Hand-over after the visit to a builder of welding cells. They put a six-axis arc welding robot arm on a pedestal into each cell they sell, and want one source for arm, pedestal and torch mounting. They would take about 1,000 a year.

What they need:
- 12 kg at the tool flange, and 1.85 m from the turning axis to the wrist centre.
- Work stands on every side of the pedestal, so the arm must face any direction.
- Main axes at 150°/s or more. Wrist axes at 300°/s, the last one at 400°/s, also when all three turn together.
- No more than 0.5 mm of free play at the wire tip from any one axis.
- The arm's mounting face is 600 mm above the floor, to suit their positioners. The floor plate must fit a 950 mm square.
- No more than 600 kg with pedestal and torch mounting, the limit of their cell lifter.

What it must fit:
- Tool flange to ISO 9409-1-40-4-M6.
- Their 350 A torch, with a hose package 42 mm across. A worn package must be changed within half an hour.
- Their control cabinet: six drives of 3 × 400 V, 8 A rated and 18 A peak each, and 24 V for brakes. The arm may draw up to 3.4 kW.

Safety and surroundings:
- If power fails, the arm stays where it is, in any pose. A fitter must be able to free one axis at a time with the drives off.
- A control fault must not carry the three main axes past their travel.
- Spatter, grinding dust and welding fume all day, in two shifts.

Cost: they compare us with catalogue arms. We need a factory cost of about €15,000 for arm and pedestal, without cabinet, torch and welding source. Processes and suppliers are open.

## Design

**What the stretched arm asks of the shoulder**

The worst static case is the arm held out level. I put the shoulder 150 mm ahead of the turning axis, make the lower arm 900 mm long and set the forearm 115 mm above the elbow axis, with 795 mm to the wrist centre. The reach is 150 + 900 + √(795² + 115²) = 1,853 mm.

The flange lies 85 mm further on, so the payload alone puts 12 × 9.81 × 1.79 = 211 N m on the shoulder. With the arm's own weight I estimate 1,030 N m, to be confirmed by weighing. A 9.5 N m motor through 161:1 gives 1,530 N m, or 1,250 N m after losses. At the 2,800 N m peak it needs about 16 A, inside the cabinet's 18 A. At 175°/s it turns at 161 × 175 / 6 = 4,700 rpm, under its limit of 5,000.

Power is tighter. Raising the stretched arm at 150°/s takes 1,030 × 2.62 = 2.7 kW, or 3.3 kW at the motor's shaft. At about 90% motor efficiency that draws 3.7 kW, so the controller has to hold this one lift to about 140°/s. Every kilogram at the wrist costs 17 N m at the shoulder, so weight has to stay back.

**Where the motors and the hose go**

Three wrist motors weigh about 4.8 kg. At the wrist they would load the shoulder with 80 N m; at the elbow it is 42 N m. Nor would a motor 60 mm square fit into the wrist's cheeks, which are about 40 mm wide. I group them at the elbow and drive the wrist through concentric shafts: the forearm itself for axis 4, a 30 mm tube for axis 5 and a 15 mm rod inside it for axis 6.

The hose could run through the middle of the forearm. The innermost shaft would then need a bore of about 46 mm, and every bearing, gear and casting around it would grow. Changing a hose would also mean threading it through the arm. I lead it outside, over a moulded guide with three hinged clamps, and leave a loop to the torch. The price is that the loop allows only about one turn round the arm.

For the wrist gearing, strain-wave units would have almost no play, but they add three precision reducers to each robot. The cost aim decides against them. I use hobbed spur gears and lapped bevel sets, and keep bought cycloidal reducers for the three main axes. This choice costs accuracy, as the check shows.

**Turning all the way round**

Axis 1 has to leave its middle free for a 24 mm harness. A motor on the axis would block it, so the motor stands 140 mm behind and drives a hollow reducer through 28:112 teeth. With the reducer's 36.75:1 that makes 147:1, rated at 900 N m and 2,200 N m peak. I estimate the arm's inertia about this axis at up to 240 kg m², so the peak gives 9 rad/s².

A fixed lug against a fixed block would lose at least their combined width: 24 + 12 mm at 161 mm radius, or 13° of the circle. I hang a 20 mm steel pawl from a pin in the turning frame instead. The block in the base swings it aside onto a polyurethane buffer, 2° beyond the ±180° travel. In a runaway its leg is meant to bend and take the energy, and the pawl is then replaced. Axes 2 and 3 have block buffers that meet cast stops.

**The other axes**

Axis 3 carries 104 N m of payload and about 135 N m of forearm, estimated as 25 kg at 0.55 m. Its 4 N m motor and 141:1 reducer are rated at 460 N m.

Axis 4 has two spur stages, 57.5:1 together, and 58 N m. The forearm runs in two angular-contact bearings, 100 mm apart. Payload and forearm load the front one with roughly 1.5 to 2 kN, which is little for a bearing of 80 mm bore.

Axis 5 gives 40 N m, which holds 12 kg at 0.34 m from the tilt axis, or 255 mm beyond the flange. Axis 6 gives 18 N m, enough for 12 kg at 150 mm off its centre. At that load the bevels pass 18 / 1.31 = 14 N m on to axis 5's drive, which then holds 12 kg at only 0.22 m. At its 36 N m peak the drive rod carries 36 / 4.27 = 8.4 N m. On the 9.5 mm left under its key seat that is about 50 MPa. The seat's notch can treble that; its fatigue is still to be worked out.

**Iron behind, aluminium in front**

Base, frame and lower arm are sand-cast ductile iron. They carry the large moments, and iron is more than twice as stiff as aluminium in the same section. The lower arm's two reducer seats and their bolt holes are cut in one clamping, so that axes 2 and 3 stay parallel. Twelve M12 screws on a 125 mm circle hold it to reducer 2. At about 70 kN each and 0.12 friction they carry 6,300 N m against the 2,800 N m peak.

From the elbow forward the main castings are A356. The forearm tube is 84 to 88 mm across with 7 mm walls; in iron it would weigh 2.6 times as much. The small tilt housing stays iron. At 1,000 a year sand patterns pay, while die-casting tools for pieces this size would not fit the cost aim. The elbow cover and hose guide are thin shells that carry little, so they are injection-moulded, in PC-ABS and PA6-GF30.

The pedestal is an 8 mm rolled shell, 650 mm across, between laser-cut plates. It needs no pattern. Its three pads are faced and the rear two bored after welding, because the weld pulls the plates. Two sleeves in them bring an exchanged robot back to the same place.

**Cables, brakes and assembly**

The harness twists 180° over 300 mm on axis 1, or 600° per metre, with its wires loose in a braid. It then crosses axes 2 and 3 in free arches and ends at the elbow; no motor cable passes axis 4. The connector box behind the base holds the resolver board, a backup battery and six brake release buttons. At 0.15 mA, the 2.6 Ah battery lasts about two years.

Reducer 1 goes under the frame first, then into the base. Reducer 2, motors 1 and 2 and the lower arm follow. The elbow, forearm and wrist are built and shimmed on the bench, and the forearm slides over the two drive shafts. Motors 4, 5 and 6 come out backward with their pinions once the hose guide and the elbow cover behind it are off.

**Check against the brief**

- **Payload and reach:** 1,853 mm, met. 12 kg is met by the torques above, within the stated load distances; the arm's weight is still an estimate.
- **Every direction:** met, ±180°.
- **Speed:** missed in one case, as axis 2 raises the fully stretched arm at only about 140°/s. The full 150°/s takes 3.7 kW, so the buyer has to say whether the cabinet can give that for the length of this lift. Otherwise met, with 175°/s on the main axes and 360, 360 and 500°/s at the wrist. At the required speeds together, motor 6 turns at 4,380 rpm. With all three at their own maximum it would need 5,380 rpm, so the controller must slow them.
- **Free play of 0.5 mm:** missed. The axis 4 gears leave about 0.0022 rad, which is 0.9 mm at the wire tip with the wrist straight and up to 1.4 mm with it bent. Axis 5 leaves up to 1.3 mm and axis 6 about 1 mm. Ground spur gears are the first remedy, at some cost, but on axis 6 the two bevel meshes alone leave 0.00134 rad × 410 mm = 0.55 mm. The bevel sets must therefore be shimmed closer too. The play that each mesh may keep has to be worked out, and a trial wrist must show that gears set so close still turn freely when cold. On the main axes the play rests mainly on the bought reducers and is to be tested. With the wire tip 2.5 m from axis 1, 0.5 mm is 0.7 arc minutes, and such reducers usually have up to 1: axes 1 and 2 need closer ones.
- **Mounting height and floor plate:** met, 600 mm and 850 mm across.
- **Mass:** met at 474 kg, of which 190 kg for pedestal, torch and guide is an estimate.
- **Tool flange:** met, with four M6 threads on a 40 mm circle, a 25 mm pilot and a 6 mm pin hole.
- **Torch and hose:** the 42 mm hose fits its clamps. The half-hour change and the torch's insulation at 350 A are to be tested.
- **Cabinet:** met for current, 7.2 A rated and about 16 A peak, and for 24 V brakes. The 3.4 kW holds only with the stretched lift slowed as above; combined moves are to be tested. Axis 1 at its peak would take 2,200 × 2.62 = 5.8 kW at 150°/s, so the controller must cap the power of hard starts too.
- **Power failure:** met on paper. Brake 2 holds 14 × 161 = 2,250 N m against 1,030. Brake 3 holds 1,128 N m against 239, and the wrist's hold 86, 71 and 34 against at most 58, 54 and 18. Each motor's brake has its own release button, fed by a separate service supply that the cabinet must provide; whether it can is a question to the buyer. Axes 2 and 3 sink when freed, so the arm must be propped first. Freeing one axis at a time is met except on axes 4 and 5: the wrist's gears are coupled, so the axes after them move along. Uncoupling them would take a new wrist, so the buyer has to say whether a fitter may set those axes back afterwards, each by its own button.
- **Overrun:** not shown yet. Stops are fitted on all three main axes; crash tests are to be done. Before them, it must be worked out whether pawl and buffers can take the blow, on axis 1 ½ × 240 × 3.56² = 1.5 kJ if the motor runs away to its 5,000 rpm.
- **Spatter, dust and two shifts:** gear rooms are sealed and the cover is flame-retardant; to be tested, with the harness's twisting and bending life. The wrist gears' life is still to be calculated.
- **Cost:** not costed, so the €15,000 stays open until every part is priced. Spur and bevel gears in the wrist, sand castings and the welded pedestal serve it.

Two more points stay open. The arm can reach its own pedestal, and only the controller's limits keep it off: a control fault could drive it in. A fixed stop would cost working room, so we must ask the buyer. Screws in cast aluminium are tightened to a lower torque than those in iron, and some go in less than two diameters, so their hold must be calculated.

**Open points**

The model that follows still has the hobbed spur gears, the wider bevel play and the coupled wrist, and it has no balancing spring at the shoulder.
- **Wrist gears and reducers 1 and 2:** they hold up the release until the free play is down to 0.5 mm.
- **Freeing axes 4 and 5:** the release waits for the buyer's answer, as a no would change the wrist.
- **Stretched lift:** the release waits for this answer too, as a no would call for a balancing spring at the shoulder.

design.py (build123d, millimetres) builds the pieces and their assembly, and ends with product, the parts list, where each made piece names the folder of its shop programs. Its other words: bodies: what moves as one, the first standing still; joins: how the copies of a body hold; joints: a tree, each at 0 in the pose drawn; stops: copies that meet at the end of a range; loops: pins that close a linkage; couples: gears, screws, belts and cables; followers: pushed along until they touch; order: each copy with the way it comes from, and how far; show: about six seconds of the product at work; stands: false if it is held, hung or bolted down; mounted: what a wall, door or bench holds; yearly: how many are made in a year; spec: the ratings, loads, sizes and flows of such a product; drives: what moves each axis; tools: tool points with their payload; harnesses: wires and cables with their ends, holds and runs, cut to length; tolerances: datums, sizes and fits that matter, by piece. Part 1 of 5:

FILE: design.py
"""Six-axis arc welding robot, 12 kg at 1.85 m, on its pedestal, with hose guide and torch.

Each link has its own frame: x forward, y to the robot's left, z up, with the arm at its zero.
"""

import math
from dataclasses import dataclass
from functools import cache

from build123d import *


X, Y, Z = Vector(1, 0, 0), Vector(0, 1, 0), Vector(0, 0, 1)

# ---- Axes and pose
PEDESTAL_H = 600
SHOULDER_X, SHOULDER_Z = 150, 445
LOWER_ARM_L, ELBOW_OFFSET, UPPER_ARM_L, FLANGE_X = 900, 115, 795, 85
POSE = (14, -14.5, 37.5, -60, 50, 65)
RANGES = ((-180, 180), (-95, 155), (-180, 75), (-400, 400), (-120, 120), (-400, 400))

# ---- Shop practice
DRAFT, STOCK, LEAD_IN = 1.5, 3, 0.5
PUSH, SLIP, PILOT_SLIP = 0.01, 0.03, 0.06
PRESS = {15: 0.03, 18: 0.03, 25: 0.04, 66: 0.06, 80: 0.06}  # interference by diameter: over twice IT6
PITCH = {2.5: 0.45, 3: 0.5, 4: 0.7, 5: 0.8, 6: 1, 8: 1.25, 10: 1.5, 12: 1.75, 16: 2, 20: 2.5}
CLEAR = {2.5: 2.9, 3: 3.4, 4: 4.5, 5: 5.5, 6: 6.6, 8: 9, 10: 11, 12: 13.5, 16: 18.5, 20: 24}
COUNTERBORE = {3: 5.8, 4: 8, 5: 10, 6: 11, 8: 15, 10: 18, 12: 20}
DRILL_POINT, DOWEL_SLIP_D = 140, 6.05
SHIM_T, SPRING_T = 0.5, 1  # a shim pack is made up to the measured stack in steps of 0.01; a wave washer as fitted
MARK_W = 5  # each axis has two notches that a gauge key enters together at its zero
PLUGS = {10: (1, 8, 14, 3), 12: (1.5, 12, 17, 3), 20: (1.5, 14, 25, 4)}  # DIN 908: pitch, thread length, collar diameter and height
PLUG_RING_T = 1.5  # DIN 7603

# ---- Pedestal
FLOOR_D, FLOOR_BORE, FLOOR_T, FLOOR_NOTCH = 850, 600, 25, 12
ANCHOR_R, ANCHOR_ANGLES = 385, (0, 35, 90, 145, 180, 215, 270, 325)
LEVELLING_R = 372
SHELL_D, SHELL_T = 650, 8  # wall
SHELL_GAP = 1  # the root gap that the seam weld fills
TOP_T, TOP_BORE, PAD_T, PAD_STOCK, PAD_HOLE = 20, 200, 18, 2, 20
SHELL_H = PEDESTAL_H - FLOOR_T - TOP_T - PAD_T
REAR_PAD = ((-55, 200, 5), (-105, 300, 5), (-232, 284, 5), (-256, 244, 5), (-200, 150, 5), (-85, 150, 5))
FRONT_PAD = ((185, -50, 5), (315, -50, 5), (315, 50, 5), (185, 50, 5))
SPARE_HOLE = (-205, 255)

# ---- Base
FOOT_SPAN, FOOT_H, GUIDE_SLEEVE_D, GUIDE_SLEEVE_UP, GUIDE_SLEEVE_DOWN = 411, 40, 35, 8, 12
FOOT_R = FOOT_SPAN / math.sqrt(3)
BASE_R, BASE_H, BASE_WALL, BASE_REAR, BASE_HALF = 200, 180, 9, -270, 167
DECK_Z = (72, 95)
HATCH_D, HATCH_COVER_D, HATCH_CIRCLE, HATCH_SUNK, HATCH_T = 290, 340, 318, 9, 4
REAR_FOOT = ((-20, 140, 0), (-72, 255.5, 28), (-152, 255.5, 40), (-205, 140, 0))
FRONT_FOOT = ((150, -85, 0), (273, -36, 30), (273, 36, 30), (150, 85, 0))
JACK_HOLES = ((-95, 236), (-157, 192))
DRAIN_R, DRAIN_ANGLE, DRAIN_Z = 210, 102.5, 158
GALLERY_D, GALLERY_Z, GALLERY_R = 13, 81, (88, 235)
RATING_AT, RATING_SIDE, RATING_T = Vector(-236, 78, BASE_H), 54, 1
BOX_L, BOX_W, BOX_H, BOX_Z, BOX_WALL, BOX_CORNER = 130, 304, 168, 95, 5, 22
PANEL_T, STANDOFF_L, BOARD_T = 4, 12, 1.6
POWER_SOCKET_AT, POWER_CUTOUT, POWER_SCREWS, POWER_HOOD = (-70, -42), (86, 36), (103, 32), (93.5, 43)  # heavy-duty housing, size 16B
SIGNAL_SOCKET_AT, SIGNAL_SOCKET_D = (12, -46), 20
MEASURE_AT, MEASURE_SIZE, MEASURE_SCREWS = (-35, 36), (170, 72), (160, 62)
BRAKE_AT, BRAKE_SIZE, BRAKE_SCREWS = (85, -36), (84, 60), (74, 50)
BUTTON_PITCH, BUTTON_HOLE, SWITCH_H, BUTTON_GAP = 20, 10, 5, 0.6
GUARD_SIZE, GUARD_T, GUARD_HOLE, GUARD_SCREW = (82, 44), 6, 15, 35
BATTERY_AT, BATTERY_SIZE, BATTERY_SCREW = (94, 36), (54, 54, 20), 33
EARTH_AT, BASE_EARTH_AT, BASE_BRACKET_AT = (8, -16), (40, 58), (87, -26)
CABLE_SLEEVE_D, SLEEVE_SEAT_D, SLEEVE_BORE = 65, 66, 55
STOP_1_TOP, STOP_1_RIDGE, STOP_1_SLOPE, STOP_1_R = 140, 12, 28, 150

# ---- Frame
SKIRT_Z, FRAME_TOP, FRAME_R = 185, 250, 196
MOTOR_1_Z, MOTOR_2_Y = 290, -15
BARREL_R, BARREL_LIP_Y = 127, 14
EYE_AT, EYE_D = (10, 532), 42
GEAR_ROOM_R, GEAR_ROOM_TOP, CENTRE_WHEEL_Z = 116, 222, 195
BRACKET_T, BRACKET_FOOT, BRACKET_H = 6, 46, {"Base": 70, "Axis 1": 135}
BOOT_D, BOOT_Z, BOOT_H, BOOT_BORE = 80, 246, 106, 38
PAWL_AT, PAWL_T, PAWL_PIN, PAWL_SLOT = Vector(161, 0, 205), 20, (20, 60), 148
PAWL_PIN_OVER, PAWL_HOLE_UNDER = 0.015, 0.02  # an m6 pin in a P7 hole
PAWL_L, PAWL_TOE, PAWL_ROOT = 102, 24, (36, 32)  # the leg's root is so wide, so far under the pin
PAWL_SWING, PAWL_HEAD, PAWL_PAD = 24, 22, (20, 68, 20)  # swung so far, the pawl meets its buffer, so high over the pin
PAWL_LANDING, PAWL_LEDGE, PAWL_WING = 35, 30, (58, 16)  # swung so far, a wing lies flat on the iron, so high over the pin
SKIRT_FLAT_ANGLE, SKIRT_FLAT_R = -38, (187, 164)
EYE_SCREW_AT = Vector(56, 11, 552)

# ---- Lower arm: rows of z, rear edge, front edge
LOWER_ARM_ROWS = ((20, -108, 112), (140, -88, 101), (280, -74, 95), (440, -62, 89), (600, -54, 83), (760, -54, 78), (880, -78, 82))
ARM_INNER_Y, ARM_PARTING_Y, ARM_OUTER_Y, ARM_WALL, ARM_CORNER = -105, -155, -232, 7, 24  # depth
OUTPUT_Y, OUTPUT_SUNK, ARM_DECK_Y, ARM_DECK_T = -135, 6, -175, 10
ARM_DECK_OPENING, ARM_DECK_OPENING_R = ((-58, 235), (78, 235), (62, 665), (-32, 665)), 40  # its corners' x and z
HUB_R = (128, 98)
ARM_STEP_Z = (140, 790)
WINDOW_Z, WINDOW_X, WINDOW_SIZE = (460, 615), 14, (56, 78)
DRESS_HOLES = ((36, 558), (-8, 520))
DAMPER_SIZE, DAMPER_SCREW, DAMPER_FLOOR = (30, 40, 26), 20, 4  # the screw stands so far behind the struck face
DAMPER_R, DAMPER_ANGLES = (160, 123), (29.6, 29.1)  # the struck faces, from the axis and from the arm's middle line
ARM_CLAMP_Z, ARM_EARTH_AT = (200, 700), Vector(54, ARM_DECK_Y + 1.5, 196)
SHOULDER_CLAMP_LEAN, SHOULDER_CLAMP_RISE = 25, 10  # the lower clamp's seat, against the deck
CLAMP_W, CLAMP_L, CLAMP_H, CLAMP_AXIS, CLAMP_SCREW, CLAMP_GRIP = 60, 30, 46, 25, 22, 29
STOP_2_ANGLE, STOP_2_HALF, STOP_2_CLAMP_R = 210, 25, 170
STOP_2_WEB = ((120, STOP_2_HALF + 20), (152, STOP_2_HALF - 1))  # radius and half angle, in the barrel and in the block
STOP_3_ANGLE, STOP_3_HALF, STOP_3_CLAMP_R = 52.5, 23, 150
STOP_FACE_Y, MARK_ANGLES = -125, (STOP_2_ANGLE + 18, STOP_3_ANGLE + 16)

# ---- Arm housing and cover: rows of x, right, left, bottom, top, corner radius
HOUSING_SIDE, BULGE_SIDE, HOUSING_RIGHT = 118, 155, -98
SEAM_UPPER, SEAM_LOWER, HOUSING_FRONT = 20, 96, 146
COVER_UPPER = ((-116, -68, 84, 70, 150, 16), (-104, -88, 108, 52, 184, 20), (-84, -92, HOUSING_SIDE, 46, 199, 20), (SEAM_UPPER, HOUSING_RIGHT, HOUSING_SIDE, 42, 204, 20))
COVER_LOWER = ((-93, -70, 134, 8, 45, 14), (-76, -78, BULGE_SIDE, -50, 51, 14), (14, -83, BULGE_SIDE, -86, 54, 14), (SEAM_LOWER, -88, BULGE_SIDE, -89, 56, 14))
COVER_WALL, COVER_EAR_T, COVER_SHOULDER, COVER_LAND_W, COVER_LAND_H = 3, 4, (60, 55), 16, 1.2
COVER_SIDE_SCREWS = ((84, -14), (84, 40), (56, -62))
COVER_EARS = ((SEAM_UPPER, 0, 215), (SEAM_LOWER, 0, -100))
ELBOW_R, MOTOR_3_Y = 96, -47
MOTOR_WALL_X, GEAR_FLOOR_X = 62, 80
MOTOR_5_ANGLE, MOTOR_6_ANGLE, LAY_ANGLE, MOTOR_4_ANGLE = 25, 115, -52, 58
WHEEL_6_X, WHEEL_5_X, WHEEL_4_X, LAY_X, LAY_WHEEL_X = 73, 111, 148, 84, 99
BRIDGE_X, BRIDGE_T, BRIDGE_SUNK, PILLAR_X, PILLAR_R, PILLAR_ANGLES = 124, 14, 4, 85, 69, (70, 175, 270)
WHEEL_RETAINER_D, WHEEL_RETAINER_BORE, WHEEL_RETAINER_CIRCLE = 70, 43, 58
RETAINER_LOBE_W, RETAINER_LOBE_BORE, RETAINER_LOBE_SCREW = 30, 19, 47
MOTOR_SLIDE = 0.25  # motors 4 and 6 slide so far in their pilots to set the mesh, and motor 5 to line up with its pinion's bearing
CABLE_PORT, CABLE_PORT_D, PORT_GROMMET_X = (-76, 181), 30, 72
NOSE_OUTLINE = ((0, 103, 14), (-50, 76, 40), (-90, 35, 40), (-90, -70, 20), (0, -127, 14), (117, -120, 14), (117, 84, 18))
GEAR_ROOM = ((-78, -78, 76), (0, -78, 0), (22, -111, 30), (96, -111, 40), (96, -40, 60), (80, 78, 50), (-78, 78, 76))
NOSE_SCREWS = ((0, 90), (101, 68), (106, 0), (104, -108), (-4, -112), (-74, -62))
NOSE_DOWELS = ((102, 38), (-45, -85))
NOSE_PLUG = (86, -40)
NOSE_FLANGE_T, NOSE_FRONT, NOSE_R = 20, 295, (80, 67)

# ---- Upper arm and wrist
HOLLOW_SHAFT_X, TUBE_X, COLLAR_D, TUBE_D, TUBE_WALL = 166, 308, 132, (88, 84), 7
TUBE_SPIGOT_D, TUBE_CIRCLE, WHEEL_4_CIRCLE = 80, 110, 65
TUBE_PAD_AT, TUBE_PAD_SIZE, TUBE_PAD_SCREW = Vector(356, 0, 50), (22, 44), 12
WRIST_REAR, WRIST_R, WRIST_HALF, WRIST_FLANGE = -120, 50, 69, (158, 112)
TUBE_FRONT = UPPER_ARM_L + WRIST_REAR
TRANSFER_ROOM = 30
WRIST_SCREWS, WRIST_SCREW_GRIP, WRIST_DOWEL_Z = (108, 80), 20, 42
FORK_HALF, FORK_BACK, TILT_HALF, TILT_R, TILT_NOSE_X = 32, -52, 31.5, 46, 54
CHEEK_BORE, CHEEK_FLOOR, CHEEK_BEARING_Y, CHEEK_CIRCLE = 82, 44, 36.5, 91
TRUNNION_CIRCLE, CAP_CIRCLE, RETAINER_SCREW, RETAINER_W, RETAINER_T = 21, 56, 22, 38, 3
TRUNNION_FLANGE_D, TRUNNION_FLANGE_CIRCLE, RING_CIRCLE, RING_SCREWS, RING_Y = 45, 40, 43, 10, (57.5, 61.5, 65.5)
FLANGE_BEARING_X, CROSS_PIN_X, CHEEK_PINION_BACK = 36, 29, 42
WRIST_SEAM_X, CHEEK_PLUG_AT, WRIST_PAD_X = -56, (-28, 52, 42), -104
WRIST_BOSS_AT, WRIST_BOSS_SIZE, WRIST_BOSS_SCREW = Vector(-82, 0, 52), (26, 28), 6
TOOL_CIRCLE = 40  # ISO 9409-1-40-4-M6

# ---- Torch and hose guide
ADAPTER_T, ADAPTER_SUNK, SENSOR_D, SENSOR_L, SENSOR_CIRCLE, HOLDER_CIRCLE = 16, 10, 76, 81, 65, 36
HOLDER_T, HOLDER_BEND_AT, TORCH_ANGLE, TORCH_OFFSET, TORCH_ALONG = 6, 28, 60, 66, 35
TORCH_D, TORCH_REAR, TORCH_FRONT, TORCH_CLAMP_AXIS, TORCH_CLAMP_SCREW = 36, -130, 235, 28, 26
NECK_D, NECK_STRAIGHT, NECK_R, NECK_ANGLE, NECK_ROLL, NECK_TIP, NOZZLE_L = 18, 40, 70, 45, -40, 60, 72
GUIDE_OUTLINE = ((74, 235, 18), (74, 275, 18), (-150, 275, 60), (-228, 165, 90), (-229, -33, 17), (-191, -33, 17), (-176, 140, 110), (-95, 222, 110))
GUIDE_Y, GUIDE_HALF, GUIDE_WALL = 92, 20, 3
GUIDE_SLOTS = (((-126, 216), (-166, 172)), ((-150, 224), (-172, 199)))
GUIDE_FIELD, GUIDE_FIELD_SUNK = ((-110, 224, 6), (-137, 248, 6), (-188, 189, 6), (-170, 160, 6)), 0.6
GUIDE_SCREWS = ((-135, 259), (-176, 216), (-203, 172), (-209, -12))
POST_X, POST_W, POST_Z, POST_H, TONGUE_T, TONGUE_SCREWS = 40, 44, 214, 16, 12, ((24, 253), (56, 253))
GUIDE_PLATE_T, SHELF_R = 6, 10
GUIDE_BOSS_D, GUIDE_BOSS_Y = 20, HOUSING_SIDE + 5
GUIDE_PLATE_SCREWS = ((44, 178), (38, 107), (99, 114), (92, 167))
GUIDE_PLATE_SPARES, CABLE_CLIP_AT = ((103, 141), (102, 184)), (71, 162)
HOSE_D, HOSE_CLAMP_FOOT, HOSE_CLAMP_AXIS = 42, 13, 30
HOSE_CLAMPS = ((0, 252, -4), (-182, 196, 55), (-203, 40, 94))  # screw x, z and the hose's slope


@dataclass(frozen=True)
class Motor:
    side: float
    long: float
    pilot: float
    circle: float
    screw: int
    flange: float
    shaft: float
    shaft_l: float
    key: tuple = ()  # DIN 6885: width, and height over the shaft


@dataclass(frozen=True)
class Reducer:
    """Measured from the output face: the case flange lies between flange[0] and flange[1]."""
    d: float
    long: float
    flange: tuple
    pilot: float
    circle: float
    screw: int
    output: float
    output_circle: float
    output_screw: int
    output_count: int
    ratio: float


@dataclass(frozen=True)
class Teeth:
    module: float
    count: int
    shift: float
    start: float
    end: float
    backlash: float = 0.04  # comes off this gear's teeth; a mesh has that of both its gears

    @property
    def tip(self):
        return self.module * (self.count + 2 + 2 * self.shift)

    @property
    def root(self):
        return self.tip - 4.5 * self.module

    def centres(self, mate):
        return self.module * (self.count + mate.count) / 2


@dataclass(frozen=True)
class Round:
    """A turned piece along z from 0: steps of (diameter, z where it ends), outside and inside."""
    outside: tuple
    inside: tuple = ()
    teeth: Teeth = None
    slit: float = 0  # how deep its first end is slit, as a clamp hub
    screw: tuple = ()  # diameter and length of the two screws across the slit
    fillet: float = 0  # radius in which the neck before its teeth leaves the shoulder
    edge: float = LEAD_IN

    @property
    def long(self):
        return self.outside[-1][1]


@dataclass(frozen=True)
class Key:
    """DIN 6885, tight (P9) in shaft and hub. Form A has round ends; form B has square ones, and bears all along."""
    shaft: float
    wide: float
    long: float
    sunk: float
    form: str = "A"


# ---- Bought units
MAIN_MOTOR = Motor(120, 305, 110, 145, 8, 16, 24, 50, (8, 3))
MOTOR_LID_T = 8
ELBOW_MOTOR = Motor(100, 185, 80, 115, 8, 10, 19, 40, (6, 2.5))
WRIST_MOTOR = Motor(60, 125, 50, 70, 5, 7, 14, 20)
REDUCER_1 = Reducer(290, 85, (40, 65), 238, 266, 10, 200, 160, 12, 12, 36.75)
REDUCER_2 = Reducer(238, 100, (35, 65), 190, 215, 10, 160, 125, 12, 12, 161)
REDUCER_3 = Reducer(183, 70, (25, 45), 146, 166, 8, 120, 92, 10, 9, 141)
BRAKE_AMPS, MOTOR_AMPS = (0.8, 0.8, 0.6, 0.3, 0.3, 0.3), (6, 7.2, 3.2, 1.2, 1.2, 0.7)
CASE_SCREWS, REDUCER_1_Z, CENTRE_GEAR_D = 12, 90, 80
BEARINGS = {"608": (8, 22, 7), "6001": (12, 28, 8), "6201-2RS": (12, 32, 10), "6205-2RS": (25, 52, 15), "6805": (25, 37, 7), "61807": (35, 47, 7), "61816": (80, 100, 10), "NA4902": (15, 28, 13),
            "3002-2RS": (15, 32, 13), "3005": (25, 47, 16), "3903": (17, 30, 10), "71807": (35, 47, 7), "71915": (75, 105, 16), "71916": (80, 110, 16)}
BEARING_KINDS = {"3": "double-row angular contact ball", "6": "deep groove ball", "7": "angular contact ball", "N": "needle roller"}
SEALS = {"Axis 1": (CABLE_SLEEVE_D, 80, 8), "Axis 4": (90, 110, 10), "Axis 5": (35, 45, 4), "Axis 6": (32, 42, 7), "Drive tube": (55, 80, 8), "Drive rod": (15, 21, 3), "Side shaft": (20, 28, 4)}
SHIMS = {"Axis 4": (75, 90), "Axis 5": (35, 42), "Axis 6": (37, 47), "Pinion": (15, 21), "Idler": (17, 24)}
WAVE_SPRINGS = {"Layshaft": (23, 28, SPRING_T), "Drive rod": (26, 32, 12)}  # bore, seat and fitted length
END_WASHER = (6.6, 20, 3)
# The bevels are lapped sets from a gear cutter, with each pinion cut on its shaft.
CHEEK_BEVELS, OUTPUT_BEVELS = (1.5, 16, 52, 13), (2, 16, 21, 9)  # module, teeth, teeth, face
BEVEL_BACKLASH = 0.01

# ---- Gears and turned pieces
# Spur gears on fixed centres are graded by tooth thickness and paired to the measured centres.
# The flanks are hobbed here, with backlash for what the quench warps them, where a gear grinder would finish them
PINION_GAP, SLIT_W = 2, 1
T_PINION_1, T_CENTRE = Teeth(2, 28, 0, 71, 95, 0.08), Teeth(2, 112, 0, 0, 20, 0.08)
T_SHORT, T_LONG = Teeth(1, 11, 0.4, 34, 46), Teeth(1, 11, 0.4, 46, 58)
T_LAY_WHEEL, T_LAY, T_WHEEL_4 = Teeth(1, 73, -0.4, 0, 10), Teeth(1.5, 12, 0.4, 63, 83), Teeth(1.5, 104, -0.4, 0, 18, 0.11)
T_WHEEL_5, T_WHEEL_6 = Teeth(1, 121, -0.4, 0, 10, 0.06), Teeth(1, 97, -0.4, 26, 36)
T_TRANSFER, T_TUBE_GEAR = Teeth(1, 48, 0, 0, 10), Teeth(1, 48, 0, 5, 15)
MOTOR_1_X, SIDE_SHAFT_Y = -T_PINION_1.centres(T_CENTRE), T_TRANSFER.centres(T_TUBE_GEAR)

DRIVE_TUBE_D, DRIVE_ROD_D, DRIVE_ROD_X, PINION_SHAFT_D = 30, 15, 83.5, 15
WHEEL_5_BORE, COLLAR_BORE, TUBE_GEAR_BORE, ROD_END_D, ROD_EDGE = 25, 26, 24, 12, 0.3
WHEEL_5_KEY, TUBE_GEAR_KEY, ROD_KEY, PINION_KEY = Key(WHEEL_5_BORE, 5, 12, 2.5), Key(TUBE_GEAR_BORE, 5, 12, 2), Key(ROD_END_D, 4, 12, 2.5), Key(PINION_SHAFT_D, 5, 12, 3, "B")
GUIDE_SLEEVE_L = GUIDE_SLEEVE_DOWN + GUIDE_SLEEVE_UP - 0.5
GUIDE_SLEEVE = Round(((GUIDE_SLEEVE_D - 0.05, GUIDE_SLEEVE_L),), ((18, GUIDE_SLEEVE_L),))
CABLE_SLEEVE = Round(((75, 4), (SLEEVE_SEAT_D + PRESS[SLEEVE_SEAT_D], 22), (CABLE_SLEEVE_D, 177)), ((SLEEVE_BORE, 177),))
PINION_1 = Round(((32, 2), (54, 17), (32, 71), (T_PINION_1.tip, 95)), ((MAIN_MOTOR.shaft, 50), (0, 95)), T_PINION_1, 27, (6, 16))
CENTRE_WHEEL = Round(((T_CENTRE.tip, 20), (86, 27)), ((CENTRE_GEAR_D, 27),), T_CENTRE)
PINION_HUB, PINION_CLAMP = ((18, 2), (34, 12)), {"slit": 18, "screw": (4, 10), "fillet": 2}
SHORT_PINION = Round((*PINION_HUB, (18, 22), (9, T_SHORT.start), (T_SHORT.tip, T_SHORT.end)), ((WRIST_MOTOR.shaft, 18.5), (0, T_SHORT.end)), T_SHORT, **PINION_CLAMP)
LONG_PINION = Round((*PINION_HUB, (18, 34), (9, T_LONG.start), (T_LONG.tip, T_LONG.end), (9, 66), (8, 74)), ((WRIST_MOTOR.shaft, 18.5), (0, 74)), T_LONG, **PINION_CLAMP)
LAYSHAFT = Round(((12, 8), (15, 15), (15 + PRESS[15], 33), (15.2, 63), (T_LAY.tip, 83), (15, 87), (12, 95)), (), T_LAY)
LAY_WHEEL = Round(((T_LAY_WHEEL.tip, 10), (26, 18)), ((15, 18),), T_LAY_WHEEL)
WHEEL_4 = Round(((T_WHEEL_4.tip, 18), (88, 23.5)), ((SEALS["Drive tube"][1], 8), (76, 14), (57, 18), (75, 23.5)), T_WHEEL_4)
WHEEL_5 = Round(((T_WHEEL_5.tip, 10), (39, 20), (35, 26.5)), ((WHEEL_5_BORE, 18), (26, 26.5)), T_WHEEL_5)
WHEEL_6 = Round(((25, 7), (29, 26), (T_WHEEL_6.tip, 36)), ((END_WASHER[1] + 1, 10), (ROD_END_D, 36)), T_WHEEL_6, edge=ROD_EDGE)
PILLAR_L = BRIDGE_X - PILLAR_X + 6
PILLAR = Round(((10 - SLIP, 3), (14, PILLAR_L - 3), (10 - SLIP, PILLAR_L)), ((CLEAR[6], PILLAR_L),))
SHAFT_COLLAR = Round(((39, 8), (SEALS["Drive tube"][0], 19)), ((COLLAR_BORE, 19),))
HOLLOW_SHAFT = Round(((75 - SLIP, 5), (75, 23), (78, 101), (80, 117), (90, 130), (COLLAR_D, 142), (TUBE_SPIGOT_D - SLIP, 146)), ((54, 146),))
# The tube's seats step down toward its ends, so that each hub or ring is tight on its own seat only.
DRIVE_TUBE = Round(((WHEEL_5_BORE + PRESS[25], 27), (COLLAR_BORE + PRESS[25], 46), (DRIVE_TUBE_D, 519), (25, 533.5), (TUBE_GEAR_BORE + PRESS[25], 549)), (SEALS["Drive rod"][1:], (17, 549)))
DRIVE_ROD = Round(((ROD_END_D - PUSH, 25.5), (DRIVE_ROD_D, 578.5), (ROD_END_D - PUSH, 606)), edge=ROD_EDGE)
TUBE_GEAR = Round(((36, 5), (T_TUBE_GEAR.tip, 15)), ((TUBE_GEAR_BORE, 15),), T_TUBE_GEAR)
ROD_GEAR = Round(((T_TRANSFER.tip, 10), (22, 18)), ((ROD_END_D, 18),), T_TRANSFER, edge=ROD_EDGE)
TRANSFER_GEAR = Round(((T_TRANSFER.tip, 10), (25, 22)), ((PINION_SHAFT_D, 22),), T_TRANSFER)
BEARING_SPACER, GEAR_SPACER = (Round(((SEALS["Side shaft"][0], long),), ((PINION_SHAFT_D + 0.05, long),)) for long in (48.5, 6))
DRIVE_TRUNNION = Round(((35 - SLIP, 3), (35, 15.5), (38, 22), (51, 29), (35 - SLIP, 33)), ((0, 20.5), (31.5, 33)))
HOLLOW_TRUNNION = Round(((TRUNNION_FLANGE_D - SLIP, 3.5), (35, 18.5), (33, 20), (35, 23)), ((28, 13), (26, 23)))
IDLER_HUB = Round(((25, 11.5), (51, 18.5), (35 - SLIP, 26.5)), ((PINION_SHAFT_D, 13), (END_WASHER[1] + 1, 15.5), (25, 16.5), (30, 26.5)))
WRIST_COVER = Round(((17, 10.5), (23, 11), (CHEEK_BORE - SLIP, 13.5), (2 * WRIST_R, 17.5)), ((12, 8), (0, 16), (60, 17.5)))
SEAL_CAP = Round(((47 - SLIP, 1.5), (2 * TILT_HALF, 17.5)), ((40, 10.5), (42, 17.5)))
TOOL_FLANGE = Round(((18 + PRESS[18], 24), (25, 40), (32, 59), (50 - 0.02, 73)), ((0, 67), (25, 73)))
ADAPTER = Round(((25 - SLIP, 4), (SENSOR_D, 4 + ADAPTER_T)))


# ==== Sketches and features

def sin(degrees):
    return math.sin(math.radians(degrees))


def cos(degrees):
    return math.cos(math.radians(degrees))


def tan(degrees):
    return math.tan(math.radians(degrees))


def polar(r, degrees, centre=(0, 0)):
    return centre[0] + r * cos(degrees), centre[1] + r * sin(degrees)


def plane(at, out):
    return Plane(Vector(at), x_dir=Y if abs(out.X) > 0.5 else X, z_dir=out)


def facing(at, out, turn=0):
    return Location(plane(at, out)) * Rot(0, 0, turn)


def lift(axis, level, u, v):
    """The point u, v of a sketch square to the axis: y, z across "x"; x, z across "y"; x, y across "z"."""
    return Vector({"x": (level, u, v), "y": (u, level, v), "z": (u, v, level)}[axis])


def ring(at, out, d, count, start=0):
    return [plane(at, out).from_local_coords(polar(d / 2, start + 360 * k / count)) for k in range(count)]


def four(size, centre=(0, 0)):
    return [(centre[0] + i * size[0] / 2, centre[1] + j * size[1] / 2) for i, j in ((-1, -1), (1, -1), (1, 1), (-1, 1))]


def oblong(size, r, centre=(0, 0)):
    return [(*p, r) for p in four(size, centre)]


def outline(corners, axis="z", level=0):
    """A face through corners (u, v) or (u, v, radius)."""
    points, bends = [lift(axis, level, *c[:2]) for c in corners], []
    for k, (p, corner) in enumerate(zip(points, corners)):
        r = corner[2] if len(corner) > 2 else 0
        back, on = (points[k - 1] - p).normalized(), (points[(k + 1) % len(points)] - p).normalized()
        half = back.get_angle(on) / 2
        bends.append([p + back * (r / tan(half)), p + (back + on).normalized() * (r / sin(half) - r), p + on * (r / tan(half))] if r else [p])
    edges = []
    for bend, following in zip(bends, bends[1:] + bends[:1]):
        edges += [Edge.make_three_point_arc(*bend)] if len(bend) > 1 else []
        edges.append(Edge.make_line(bend[-1], following[0]))
    return Face(Wire(edges))


def inset(corners, by):
    """The outline moved inward."""
    points = [Vector(*c[:2]) for c in corners]
    hand = math.copysign(1, sum(a.cross(b).Z for a, b in zip(points, points[1:] + points[:1])))
    moved = []
    for k, (p, corner) in enumerate(zip(points, corners)):
        a, b = (p - points[k - 1]).normalized(), (points[(k + 1) % len(points)] - p).normalized()
        q = p + Z.cross(a + b) * (hand * by / (1 + a.dot(b)))
        r = corner[2] if len(corner) > 2 else 0
        moved.append((q.X, q.Y, max(r - by * math.copysign(1, hand * a.cross(b).Z), 1) if r else 0))
    return moved


def skin(faces, ruled=True):
    return Solid.make_loft([f.outer_wire() for f in faces], ruled)


def prism(corners, axis, start, end):
    return Solid.extrude(outline(corners, axis, start), lift(axis, end - start, 0, 0))


def pad(corners, axis, start, end, edge=0, draft=DRAFT):
    """A prism that narrows from start to end by its draft, with its far edge rounded."""
    solid = skin([outline(corners, axis, start), outline(inset(corners, abs(end - start) * tan(draft)), axis, end)])
    far = solid.faces().sort_by(Axis((0, 0, 0), lift(axis, end - start, 0, 0)))[-1]
    return solid.fillet(edge, far.edges()) if edge else solid


def twin_pad(corners, axis, low, parting, high, edge=0, draft=DRAFT):
    """A prism with draft to both sides of a parting."""
    solid = skin([outline(inset(corners, abs(level - parting) * tan(draft)), axis, level) for level in (low, parting, high)])
    ends = solid.faces().sort_by(Axis((0, 0, 0), lift(axis, 1, 0, 0)))
    return solid.fillet(edge, ends[0].edges() + ends[-1].edges()) if edge else solid


def spun(corners, at=(0, 0, 0), out=Z):
    """A half section of (radius, height, corner radius) turned about out."""
    return Solid.revolve(outline(corners, "y"), 360, Axis.Z).moved(facing(at, out))


def rod(d, start, end, at=(0, 0, 0), out=Z):
    return Solid.make_cylinder(d / 2, end - start, plane(Vector(at) + out * start, out))


def boss(d, high, at, out, edge=0, draft=DRAFT):
    return spun([(0, 0), (d / 2, 0), (d / 2 - high * tan(draft), high, edge), (0, high)], at, out)


def crowned(right, left, bottom, top, r):
    """A section in y and z whose top and bottom fall away from y = 0 by the draft."""
    rise = left * tan(DRAFT)
    return [(right, bottom, r), (0, bottom - rise, 400), (left, bottom, r), (left, top, r), (0, top + rise, 400), (right, top, r)]


def shouldered(right, left, bottom, top, r):
    """A crowned section whose top climbs from its left side into the hood."""
    run, rise = COVER_SHOULDER
    return [*crowned(right, left, bottom, top, r)[:4], (left - run, top + rise, r), (right, top + rise, r)]


def waisted(u0, u1, v0, parting, v1, r):
    """A section that is widest at v = parting."""
    a, b = abs(parting - v0) * tan(DRAFT), abs(v1 - parting) * tan(DRAFT)
    return [(u0 + a, v0, r), (u1 - a, v0, r), (u1, parting, 0), (u1 - b, v1, r), (u0 + b, v1, r), (u0, parting, 0)]


@dataclass
class Seat:
    """A round machined recess or face: its floor lies at `at`, and it is open toward out. cored: the hole that is there before."""
    at: Vector
    out: Vector
    d: float
    high: float
    cored: float = 0
    fit: bool = False
    square: bool = False  # its mouth is a bearing's shoulder, and has no lead-in

    def solids(self):
        r = self.d / 2
        mouth = [(r, self.high - LEAD_IN), (r + LEAD_IN + 0.1, self.high + 0.1), (0, self.high + 0.1)] if self.fit and not self.square else [(r, self.high), (0, self.high)]
        return [spun([(0, 0), (r, 0), *mouth], self.at, self.out)]


@dataclass
class Pocket:
    """An oblong machined recess or face about `at`. band: only so much of its rim holds metal."""
    at: Vector
    out: Vector
    size: tuple
    r: float
    high: float
    band: float = 0

    def solids(self):
        return [prism(oblong(self.size, self.r), "z", 0, self.high).moved(facing(self.at, self.out))]


@dataclass
class Slot:
    """A groove as wide as its end mill, whose floor runs from `at` by `run`."""
    at: Vector
    out: Vector
    run: Vector
    high: float
    wide: float = MARK_W

    def solids(self):
        a, r = self.run.length / 2, self.wide / 2
        edges = [edge for s in (1, -1) for edge in (Edge.make_line((-s * a, -s * r), (s * a, -s * r)), Edge.make_three_point_arc((s * a, -s * r), (s * (a + r), 0), (s * a, s * r)))]
        shape = Solid.extrude(Face(Wire(edges)), Z * self.high)
        return [shape.moved(Location(Plane(self.at + self.run / 2, self.run, self.out)))]


@dataclass
class Holes:
    """Holes from spots on a face that looks toward out. kind: drill, flat, ream, tap (d and deep are the thread's) or sink (d at the face)."""
    spots: list
    out: Vector
    d: float
    deep: float
    kind: str = "drill"
    fine: float = 0
    point: float = DRILL_POINT

    @property
    def pitch(self):
        return self.fine or PITCH[self.d]

    @property
    def drilled(self):
        """Diameter and full depth of the drilled hole."""
        if self.kind == "tap":
            return round(self.d - self.pitch, 1), self.deep + 3 * self.pitch
        return (self.d - 0.2, self.deep + 1) if self.kind == "ream" else (self.d, self.deep)

    def solids(self):
        d, deep = self.drilled
        point = 0 if self.kind == "flat" else d / 2 / tan(self.point / 2)
        steps = [(self.d / 2, -self.deep), (d / 2, -self.deep)] if d < self.d else []
        half = [(0, -self.d / 2)] if self.kind == "sink" else [*steps, (d / 2, -deep), (0, -deep - point)]
        return [spun([(0, 0.5), (self.d / 2, 0.5), (self.d / 2, 0), *half], p, self.out) for p in self.spots]

    def places(self, above=0):
        """Where the screws of these holes stand."""
        return [facing(Vector(p) + self.out * above, self.out) for p in self.spots]


def take(*solids):
    add(list(solids), mode=Mode.SUBTRACT)


def machine(cuts):
    for cut in cuts.values():
        take(*cut.solids())


def stepped(steps, sign, edge, sharp=None):
    """The (radius, z) line of a row of steps, with a lead-in at each edge but those of the diameter `sharp`; sign is 1 outside and -1 inside."""
    line, start = [], 0
    for k, (d, end) in enumerate(steps):
        for z, way, other in ((start, 1, k - 1), (end, -1, k + 1)):
            stands = sign * (d - steps[other][0]) / 2 if 0 <= other < len(steps) else math.inf
            broken = d not in (0, sharp) and stands > 2 * edge and end - start > 2 * edge
            line += [(d / 2 - sign * edge, z), (d / 2, z + way * edge)][::way] if broken else [(d / 2, z)]
        start = end
    return line


def tooth_half_angle(t, r):
    """Half the angle that an involute tooth of 20 degrees takes up at radius r."""
    base = t.module * t.count / 2 * cos(20)
    lean = math.acos(min(1, base / r))
    return math.degrees((math.pi / 2 + 2 * t.shift * tan(20) - t.backlash / t.module) / t.count + tan(20) - math.radians(20) - math.tan(lean) + lean)


def toothed_rim(t):
    """The teeth on a thin rim; one tooth stands on +x."""
    radii = [t.root / 2 + (t.tip - t.root) * k / 12 for k in range(7)]
    flank = Edge.make_spline if t.count < 40 else lambda points: Edge.make_three_point_arc(*points[::3])
    flanks = []
    for k in range(t.count):
        for side in (-1, 1):
            flanks.append([Vector(*polar(r, 360 * k / t.count + side * tooth_half_angle(t, r)), t.start) for r in radii[::-side]])
    edges = [e for a, b in zip(flanks, flanks[1:] + flanks[:1]) for e in (flank(a), Edge.make_line(a[-1], b[0]))]
    return Solid.extrude(Face(Wire(edges), [Wire.make_circle(t.root / 2 - 2, Plane.XY.offset(t.start))]), Z * (t.end - t.start))


def keyway_top(key):
    return key.shaft / 2 + key.wide - key.sunk + 0.3


def key_seat(key, z):
    run = key.long - key.wide * (key.form == "A")
    return Slot(Vector(key.shaft / 2 - key.sunk, 0, z - run / 2), X, Z * run, key.sunk, key.wide)


def hub_cuts(piece):
    """The two screws of a clamp hub pass the bore, one on each side."""
    (d, long), (_, start), (across, end) = piece.screw, *piece.outside[:2]
    seat = (long - SLIT_W) / 2

    def spots(x):
        return [(x, side * (piece.inside[0][0] / 2 + d), (start + end) / 2) for side in (-1, 1)]

    return {"counterbores": Holes(spots(across / 2), X, COUNTERBORE[d], across / 2 - seat, "flat"),
            "clamp screws": Holes(spots(seat), X, CLEAR[d], seat, "flat"),
            "clamp threads": Holes(spots(0), X, d, long - seat + 1.5 * PITCH[d], "tap")}


def turned(piece, cuts=None, key=None):
    with BuildPart() as part:
        inner = stepped(piece.inside, -1, piece.edge) if piece.inside else [(0, 0), (0, piece.long)]
        outside = [(piece.teeth.root - 1.5 if piece.teeth and end == piece.teeth.end else d, end) for d, end in piece.outside]
        neck = [(d / 2, start) for (before, start), (d, end) in zip(outside, outside[1:]) if piece.fillet and end == piece.teeth.start]
        revolve(outline([(*p, piece.fillet * (p in neck)) for p in stepped(outside, 1, piece.edge)] + inner[::-1], "y"), Axis.Z)
        if key:
            take(prism(four((keyway_top(key), key.wide), (keyway_top(key) / 2, 0)), "z", 0, piece.long))
        if piece.slit:
            take(prism(four((SLIT_W, piece.outside[1][0] + 2)), "z", 0, piece.slit))
            machine(hub_cuts(piece))
        machine(cuts or {})
        if piece.teeth:
            add(toothed_rim(piece.teeth))
    return part.part


def plate(flat, thick, cuts=None):
    with BuildPart() as part:
        extrude(flat, thick, dir=Z)
        machine(cuts or {})
    return part.part


def casting(outside, rooms, cuts):
    with BuildPart() as part:
        add(outside)
        if rooms:
            take(*rooms)
        machine(cuts)
    return part.part


def disc(d, centre=(0, 0)):
    return Face(Wire.make_circle(d / 2, Plane((*centre, 0))))


def bend_section(thick, radius, angle, before, after):
    """The side view of a bent strip: it comes along +u to the origin, where it begins to turn up; the legs are straight lengths."""
    def side(r):
        reach = r * tan(angle / 2)
        corner = (reach, radius + thick - r)
        return [(-before, corner[1]), (*corner, r), polar(reach + after, angle, corner)]
    return side(radius + thick) + side(radius)[::-1]


# ==== Seats that several links share

def motor_holes(motor, at, out, deep):
    return Holes(ring(at, out, motor.circle, 4, 45), out, motor.screw, deep, "tap")


def case_seat(reducer, output_at, out, face_d):
    """Face, pilot and threads for a reducer's case; out points from the link toward the reducer's output."""
    face, deep = Vector(output_at) - out * reducer.flange[1], reducer.long + 2 - reducer.flange[1]
    return {"reducer face": Seat(face, out, face_d, STOCK + 1, reducer.pilot - 10),
            "reducer pilot": Seat(face - out * deep, out, reducer.pilot, deep, fit=True),
            "reducer screws": Holes(ring(face, out, reducer.circle, CASE_SCREWS, 15), out, reducer.screw, reducer.screw + 10, "tap")}


def output_spots(reducer, at, out):
    return ring(at, out, reducer.output_circle, reducer.output_count)


def clamp_holes(place, deep):
    return Holes([(place * Pos(side * CLAMP_SCREW, 0, 0)).position for side in (-1, 1)], place.z_axis.direction, 6, deep, "tap")


def plug_holes(spots, out, d, wall):
    """DIN 908 threads through a wall into an oil room."""
    return Holes(spots, out, d, wall + 2 * PLUGS[d][0], "tap", PLUGS[d][0])


def stop_clamp(centre, angle, r):
    """The place of the cable clamp on a stop block; the angle runs from +z toward +x."""
    return facing(lift("y", ARM_DECK_Y, *polar(r, 90 - angle, centre)), -Y, -angle)


def zero_mark(centre, angle, r, floor, out, high):
    """A notch about axis 2 or 3 that runs outward from r."""
    return Slot(lift("y", floor, *polar(r, 90 - angle, centre)), out, lift("y", 0, *polar(10, 90 - angle)), high)


def clamp_post(place, high):
    return pad(oblong((CLAMP_W + 4, CLAMP_L + 2), 8), "z", -high, STOCK, 2).moved(place)


# A cable bracket stands on z = 0 with its upright's face on y = 0 and its foot toward -y.
BRACKET_CLAMPS = {name: facing((0, 0, high - CLAMP_L / 2), Y) for name, high in BRACKET_H.items()}
BRACKET_SET_BACK = 10
BRACKET_FOOT_SCREWS = Holes([(side * 18, -24, 0) for side in (-1, 1)], -Z, CLEAR[6], BRACKET_T + 1)
BRACKET_CUTS = {name: {"clamp threads": clamp_holes(at, BRACKET_T + 3), "foot screws": BRACKET_FOOT_SCREWS} for name, at in BRACKET_CLAMPS.items()}


def bracket_spots(place, level=0):
    return [(place * Pos(x, y, level)).position for x, y, z in BRACKET_FOOT_SCREWS.spots]


def cable_bracket(name):
    bend = 2 * BRACKET_T
    with BuildPart() as part:
        extrude(outline([(u - bend, *rest) for u, *rest in bend_section(BRACKET_T, BRACKET_T, 90, BRACKET_FOOT - BRACKET_SET_BACK - bend, BRACKET_H[name] - bend)], "x"), CLAMP_W / 2, both=True)
        machine(BRACKET_CUTS[name])
    return part.part


def make_cable_bracket():
    return cable_bracket("Base")


def make_tall_cable_bracket():
    return cable_bracket("Axis 1")


# ==== Pedestal

FEET = [polar(FOOT_R, a) for a in (0, 120, 240)]
ANCHORS = [polar(ANCHOR_R, a) for a in ANCHOR_ANGLES]
FLOOR_FLANGE_CUTS = {"anchor holes": Holes([(*p, FLOOR_T) for p in ANCHORS], Z, CLEAR[20], FLOOR_T + 1),
                     "levelling threads": Holes(ring((0, 0, FLOOR_T), Z, 2 * LEVELLING_R, 4, 45), Z, 16, FLOOR_T + 5, "tap")}
TOP_PLATE_CUTS = {"foot threads": Holes([(*p, TOP_T) for p in FEET], Z, 16, TOP_T + 5, "tap")}
# The pads are faced, the sleeves' seats bored and the foot threads cut after welding, in one clamping of the pedestal.
PAD_FACE = {"face": Pocket(Z * PAD_T, Z, (SHELL_D + 100, SHELL_D + 100), 45, PAD_STOCK)}


def rear_pad_cuts(side):
    x, y = FEET[1]
    return {**PAD_FACE, "sleeve seat": Seat(Vector(x, side * y, PAD_T - GUIDE_SLEEVE_DOWN), Z, GUIDE_SLEEVE_D, GUIDE_SLEEVE_DOWN, PAD_HOLE, fit=True)}


def floor_flange_flat():
    notches = [outline([polar(FLOOR_D / 2 - FLOOR_NOTCH, a), polar(FLOOR_D / 2 + 2, a - 2), polar(FLOOR_D / 2 + 2, a + 2)]) for a in range(0, 360, 90)]
    return disc(FLOOR_D).cut(disc(FLOOR_BORE), *notches).face()


def top_plate_flat():
    return disc(SHELL_D).cut(disc(TOP_BORE)).face()


def rear_pad_flat(side):
    holes = [disc(d, (x, side * y)) for d, (x, y) in ((PAD_HOLE, FEET[1]), (24, SPARE_HOLE))]
    return outline([(x, side * y, r) for x, y, r in REAR_PAD[::side]]).cut(*holes).face()


def front_pad_flat():
    return outline(FRONT_PAD).cut(disc(PAD_HOLE, FEET[0])).face()


def make_floor_flange():
    return plate(floor_flange_flat(), FLOOR_T, FLOOR_FLANGE_CUTS)


def make_pedestal_shell():
    with BuildPart() as part:
        revolve(outline(four((SHELL_T, SHELL_H), (-(SHELL_D - SHELL_T) / 2, SHELL_H / 2)), "y"), Axis.Z, 360 - math.degrees(2 * SHELL_GAP / SHELL_D))
    return part.part


def make_top_plate():
    return plate(top_plate_flat(), TOP_T, TOP_PLATE_CUTS)


def make_rear_pad():
    return plate(rear_pad_flat(1), PAD_T, rear_pad_cuts(1))


def make_mirrored_rear_pad():
    return plate(rear_pad_flat(-1), PAD_T, rear_pad_cuts(-1))


def make_front_pad():
    return plate(front_pad_flat(), PAD_T)


def make_guide_sleeve():
    return turned(GUIDE_SLEEVE)


# ==== Base and connector box

BOX_SCREWS, PANEL_SCREWS, REAR_WINDOW = (230, 132), (BOX_W - 26, BOX_H - 26), (200, 110)
# The box and what it holds are measured from the inner face of the connector plate, with z toward the base.
BOX_AT, BOX_FLOOR = facing((BASE_REAR - BOX_L, 0, BOX_Z), X), 8
# This bracket hooks through the rear window, and comes out with the harness on it.
BASE_BRACKET = Pos(*BASE_BRACKET_AT, BOX_L - BOX_FLOOR - BRACKET_T) * Rot(0, 0, 90)
BOX_FLOOR_SCREWS = [*[(p.X, p.Y) for p in bracket_spots(BASE_BRACKET)], BASE_EARTH_AT]
# The oil of axis 1 is pumped out at the drain plug, from a groove under the reducer's carrier.
DRAIN_AT, GALLERY_OUT = Vector(*polar(DRAIN_R, DRAIN_ANGLE), DRAIN_Z), Vector(*polar(1, DRAIN_ANGLE))
GALLERY_MOUTH = GALLERY_OUT * GALLERY_R[1] + Z * GALLERY_Z

BASE_CUTS = {
    "underside": Pocket(Vector(0, 0, 0), -Z, (600, 560), 45, STOCK + 1, 165),
    "hatch recess": Seat(Vector(0, 0, HATCH_SUNK), -Z, HATCH_COVER_D + 2, HATCH_SUNK, HATCH_D - 4),
    "screw face": Seat(Vector(0, 0, DECK_Z[0]), -Z, REDUCER_1.output, STOCK + 1, 50),
    "sleeve bore": Seat(Vector(0, 0, REDUCER_1_Z + 1), -Z, SLEEVE_SEAT_D, REDUCER_1_Z + 1 - DECK_Z[0], 54, fit=True),
    **{f"guide seat {k}": Seat(Vector(*FEET[k], GUIDE_SLEEVE_UP), -Z, GUIDE_SLEEVE_D, GUIDE_SLEEVE_UP, fit=True) for k in (1, 2)},
    "hatch screws": Holes(ring((0, 0, HATCH_SUNK), -Z, HATCH_CIRCLE, 6, 30), -Z, 6, 16, "tap"),
    "foot holes": Holes([(*p, 0) for p in FEET], -Z, CLEAR[16], FOOT_H + 5),
    "jacking threads": Holes([(x, side * y, 0) for x, y in JACK_HOLES for side in (-1, 1)], -Z, 10, FOOT_H + 3, "tap", point=118),
    "carrier screws": Holes(output_spots(REDUCER_1, (0, 0, DECK_Z[0]), -Z), -Z, CLEAR[12], DECK_Z[1] - DECK_Z[0] + 1),
    "carrier pilot": Seat(Vector(0, 0, REDUCER_1_Z), Z, REDUCER_1.output, DECK_Z[1] - REDUCER_1_Z, 50, fit=True),
    "drain face": Seat(DRAIN_AT, Z, 28, 8),
    "zero mark": Slot(Vector(0, 5 - BASE_R, BASE_H - 12), Z, -Y * 6, 12),
    "drain": plug_holes([DRAIN_AT], Z, 20, 14),
    "drain groove": Pocket(Vector(-20, 58, GALLERY_Z + 2), Z, (10, 68), 4.9, REDUCER_1_Z - GALLERY_Z - 2),
    "drain well": Holes([DRAIN_AT], Z, GALLERY_D - 3, DRAIN_Z - GALLERY_Z),
    "drain gallery": Holes([GALLERY_MOUTH + GALLERY_OUT * STOCK], GALLERY_OUT, GALLERY_D, GALLERY_R[1] + STOCK - GALLERY_R[0], point=118),
    "rear face": Pocket(Vector(BASE_REAR, 0, BASE_H / 2), -X, (2 * BASE_HALF + 50, BASE_H + 50), 45, 8),
    "box screws": Holes([(BASE_REAR, *p) for p in four(BOX_SCREWS, (0, BOX_Z))], -X, 6, 20, "tap"),
    "bracket and earth screws": Holes([(BASE_REAR, y, BOX_Z + z) for y, z in BOX_FLOOR_SCREWS], -X, 6, 20, "tap"),
}


@cache
def base_outside():
    with BuildPart() as part:
        add(boss(2 * BASE_R, BASE_H - 2 + STOCK, (0, 0, -STOCK), Z, 5))
        add(pad([(BASE_REAR - 7, -BASE_HALF, 12), (-60, -BASE_HALF, 12), (-60, BASE_HALF, 12), (BASE_REAR - 7, BASE_HALF, 12)], "z", -STOCK, BASE_H, 6))
        for foot in (FRONT_FOOT, REAR_FOOT, [(x, -y, r) for x, y, r in REAR_FOOT]):
            add(pad(foot, "z", -STOCK, FOOT_H, 7, 4))
        add(pad([(DRAIN_AT.X - 44, 170, 0), (DRAIN_AT.X - 32, 233, 22), (DRAIN_AT.X + 22, 233, 26), (DRAIN_AT.X + 60, 170, 0)], "z", -STOCK, DRAIN_AT.Z + 6, 5))
        take(prism(four((400, 400)), "x", BASE_REAR - 20, BASE_REAR - STOCK))
    return part.part


@cache
def base_rooms():
    inner = BASE_R - BASE_WALL - 4
    well = spun([(0, DECK_Z[1]), (inner - 1, DECK_Z[1], 10), (inner - 3, BASE_H + 1), (0, BASE_H + 1)])
    with BuildPart() as cellar:
        add(pad([(BASE_REAR + 13, -BASE_HALF + BASE_WALL, 14), (-95, -BASE_HALF + BASE_WALL, 14), (-95, BASE_HALF - BASE_WALL, 14), (BASE_REAR + 13, BASE_HALF - BASE_WALL, 14)], "z", 21, BASE_H - BASE_WALL, 6))
        take(spun([(0, DECK_Z[0] - STOCK), (inner + BASE_WALL, DECK_Z[0] - STOCK), (inner + BASE_WALL, BASE_H), (0, BASE_H)]))
        add(spun([(0, -STOCK - 1), (HATCH_D / 2, -STOCK - 1), (HATCH_D / 2, 21), (inner, 21, 8), (inner, DECK_Z[1] - 12, 8), (112, DECK_Z[1] - 12, 6),
                  (104, DECK_Z[0] - STOCK, 4), (28, DECK_Z[0] - STOCK), (28, DECK_Z[1] + 1), (0, DECK_Z[1] + 1)]))
        take(prism(oblong((2 * GALLERY_D + 2, 40), 6, (0, DECK_Z[0] - STOCK + 20)), "x", 100, BASE_R).rotate(Axis.Z, DRAIN_ANGLE))
        add(prism(oblong(REAR_WINDOW, 20, (0, BOX_Z - 12)), "x", BASE_REAR - 10, BASE_REAR + 25))
        add(well)
        # The block that the pawl of axis 1 meets, with a slope toward each side
        slope = [(STOP_1_RIDGE / 2, STOP_1_TOP, 6), (STOP_1_RIDGE / 2 + (STOP_1_TOP - DECK_Z[1] + 1) * tan(STOP_1_SLOPE), DECK_Z[1] - 1, 0)]
        take(prism(slope + [(-y, z, r) for y, z, r in slope[::-1]], "x", -inner - 2, -STOP_1_R))
    return [cellar.part]


def make_base():
    return casting(base_outside(), base_rooms(), BASE_CUTS)


def bottom_plate_flat():
    return disc(HATCH_COVER_D).cut(*[disc(CLEAR[6] + 0.4, (p.X, p.Y)) for p in BASE_CUTS["hatch screws"].spots]).face()


def make_bottom_plate():
    return plate(bottom_plate_flat(), HATCH_T)


def rating_plate_flat():
    return outline(oblong((RATING_SIDE, RATING_SIDE), 6))


def make_rating_plate():
    return plate(rating_plate_flat(), RATING_T)


CONNECTOR_BOX_CUTS = {
    "base face": Pocket(Vector(0, 0, BOX_L), Z, (BOX_W + 50, BOX_H + 50), 45, STOCK + 1),
    "base screws": Holes([(*p, BOX_L) for p in four(BOX_SCREWS) + BOX_FLOOR_SCREWS], Z, CLEAR[6], BOX_FLOOR + 1),
    "plate face": Pocket(Vector(0, 0, 0), -Z, (BOX_W + 50, BOX_H + 50), 45, STOCK + 1, 60),
    "plate screws": Holes([(*p, 0) for p in four(PANEL_SCREWS)], -Z, 6, 12, "tap"),
}


@cache
def connector_box_outside():
    return pad(oblong((BOX_W, BOX_H), BOX_CORNER), "z", -STOCK, BOX_L + STOCK, 6)


@cache
def connector_box_rooms():
    w, h, lug = BOX_W / 2 - BOX_WALL, BOX_H / 2 - BOX_WALL, 16
    quarter = [(w, h - lug, 5), (w - lug, h - lug, 6), (w - lug, h, 5)]
    section = [(i * u, j * v, r) for i, j in ((1, 1), (-1, 1), (-1, -1), (1, -1)) for u, v, r in quarter[::i * j]]
    with BuildPart() as room:
        add(pad(section, "z", -STOCK - 1, BOX_L - BOX_FLOOR))
        add(pad(oblong(REAR_WINDOW, 20, (0, -12)), "z", BOX_L - BOX_FLOOR - 1, BOX_L + STOCK + 1, draft=3))
    return [room.part]


def make_connector_box():
    return casting(connector_box_outside(), connector_box_rooms(), CONNECTOR_BOX_CUTS)


GUARD_AT = (BRAKE_AT[0], BRAKE_AT[1] - 6)
BUTTONS = [(GUARD_AT[0] + i * BUTTON_PITCH, GUARD_AT[1] + j * BUTTON_PITCH / 2) for j in (1, -1) for i in (1, 0, -1)]
GUARD_SCREWS = [(GUARD_AT[0] + side * GUARD_SCREW, GUARD_AT[1]) for side in (-1, 1)]
STANDOFFS = four(MEASURE_SCREWS, MEASURE_AT) + four(BRAKE_SCREWS, BRAKE_AT)
CONNECTOR_PLATE_CUTS = {
    "standoff holes": Holes([(*p, PANEL_T) for p in STANDOFFS], Z, 4.2, PANEL_T + 1),
    "socket threads": Holes([(*p, PANEL_T) for p in four(POWER_SCREWS, POWER_SOCKET_AT)], Z, 4, PANEL_T + 2, "tap"),
    "battery threads": Holes([(BATTERY_AT[0] + side * BATTERY_SCREW, BATTERY_AT[1], PANEL_T) for side in (-1, 1)], Z, 4, PANEL_T + 2, "tap"),
    "earth thread": Holes([(*EARTH_AT, PANEL_T)], Z, 4, PANEL_T + 2, "tap"),
    "guard threads": Holes([(*p, PANEL_T) for p in GUARD_SCREWS], Z, 4, PANEL_T + 2, "tap"),
}


def connector_plate_flat():
    holes = [disc(CLEAR[6] + 0.4, p) for p in four(PANEL_SCREWS)] + [disc(BUTTON_HOLE, p) for p in BUTTONS]
    return outline(oblong((BOX_W, BOX_H), BOX_CORNER)).cut(*holes, disc(SIGNAL_SOCKET_D + 0.3, SIGNAL_SOCKET_AT), outline(oblong(POWER_CUTOUT, 3, POWER_SOCKET_AT))).face()


def make_connector_plate():
    return plate(connector_plate_flat(), PANEL_T, CONNECTOR_PLATE_CUTS)


def button_guard_flat():
    return outline(oblong(GUARD_SIZE, 6, GUARD_AT)).cut(*[disc(GUARD_HOLE, p) for p in BUTTONS]).face()


BUTTON_GUARD_CUTS = {"screws": Holes([(*p, 0) for p in GUARD_SCREWS], -Z, CLEAR[4], GUARD_T + 1)}


def make_button_guard():
    """Each brake release button lies 3 mm down in a hole of its own."""
    return plate(button_guard_flat(), GUARD_T, BUTTON_GUARD_CUTS)


def make_measurement_board():
    return plate(outline(four(MEASURE_SIZE)).cut(*[disc(3.2, p) for p in four(MEASURE_SCREWS)]).face(), BOARD_T)


def make_brake_board():
    return plate(outline(four(BRAKE_SIZE)).cut(*[disc(3.2, p) for p in four(BRAKE_SCREWS)]).face(), BOARD_T)


def make_cable_sleeve():
    return turned(CABLE_SLEEVE)


# ==== Frame

SHOULDER = (SHOULDER_X, SHOULDER_Z)
MOTOR_1_AT, MOTOR_2_AT = Vector(MOTOR_1_X, 0, MOTOR_1_Z), lift("y", MOTOR_2_Y, *SHOULDER)
FRAME_CLAMP = stop_clamp(SHOULDER, STOP_2_ANGLE, STOP_2_CLAMP_R)
FRAME_BRACKET = Pos(0, CLAMP_AXIS + BRACKET_SET_BACK, FRAME_TOP) * Rot(0, 0, 180)
FRAME_PLUGS = [Vector(-28, 128, 240), Vector(-80, 138, 233)]
SHOULDER_PLUGS = [lift("y", MOTOR_2_Y, *polar(88, a, SHOULDER)) for a in (15, 95, 270)]  # level, fill and drain
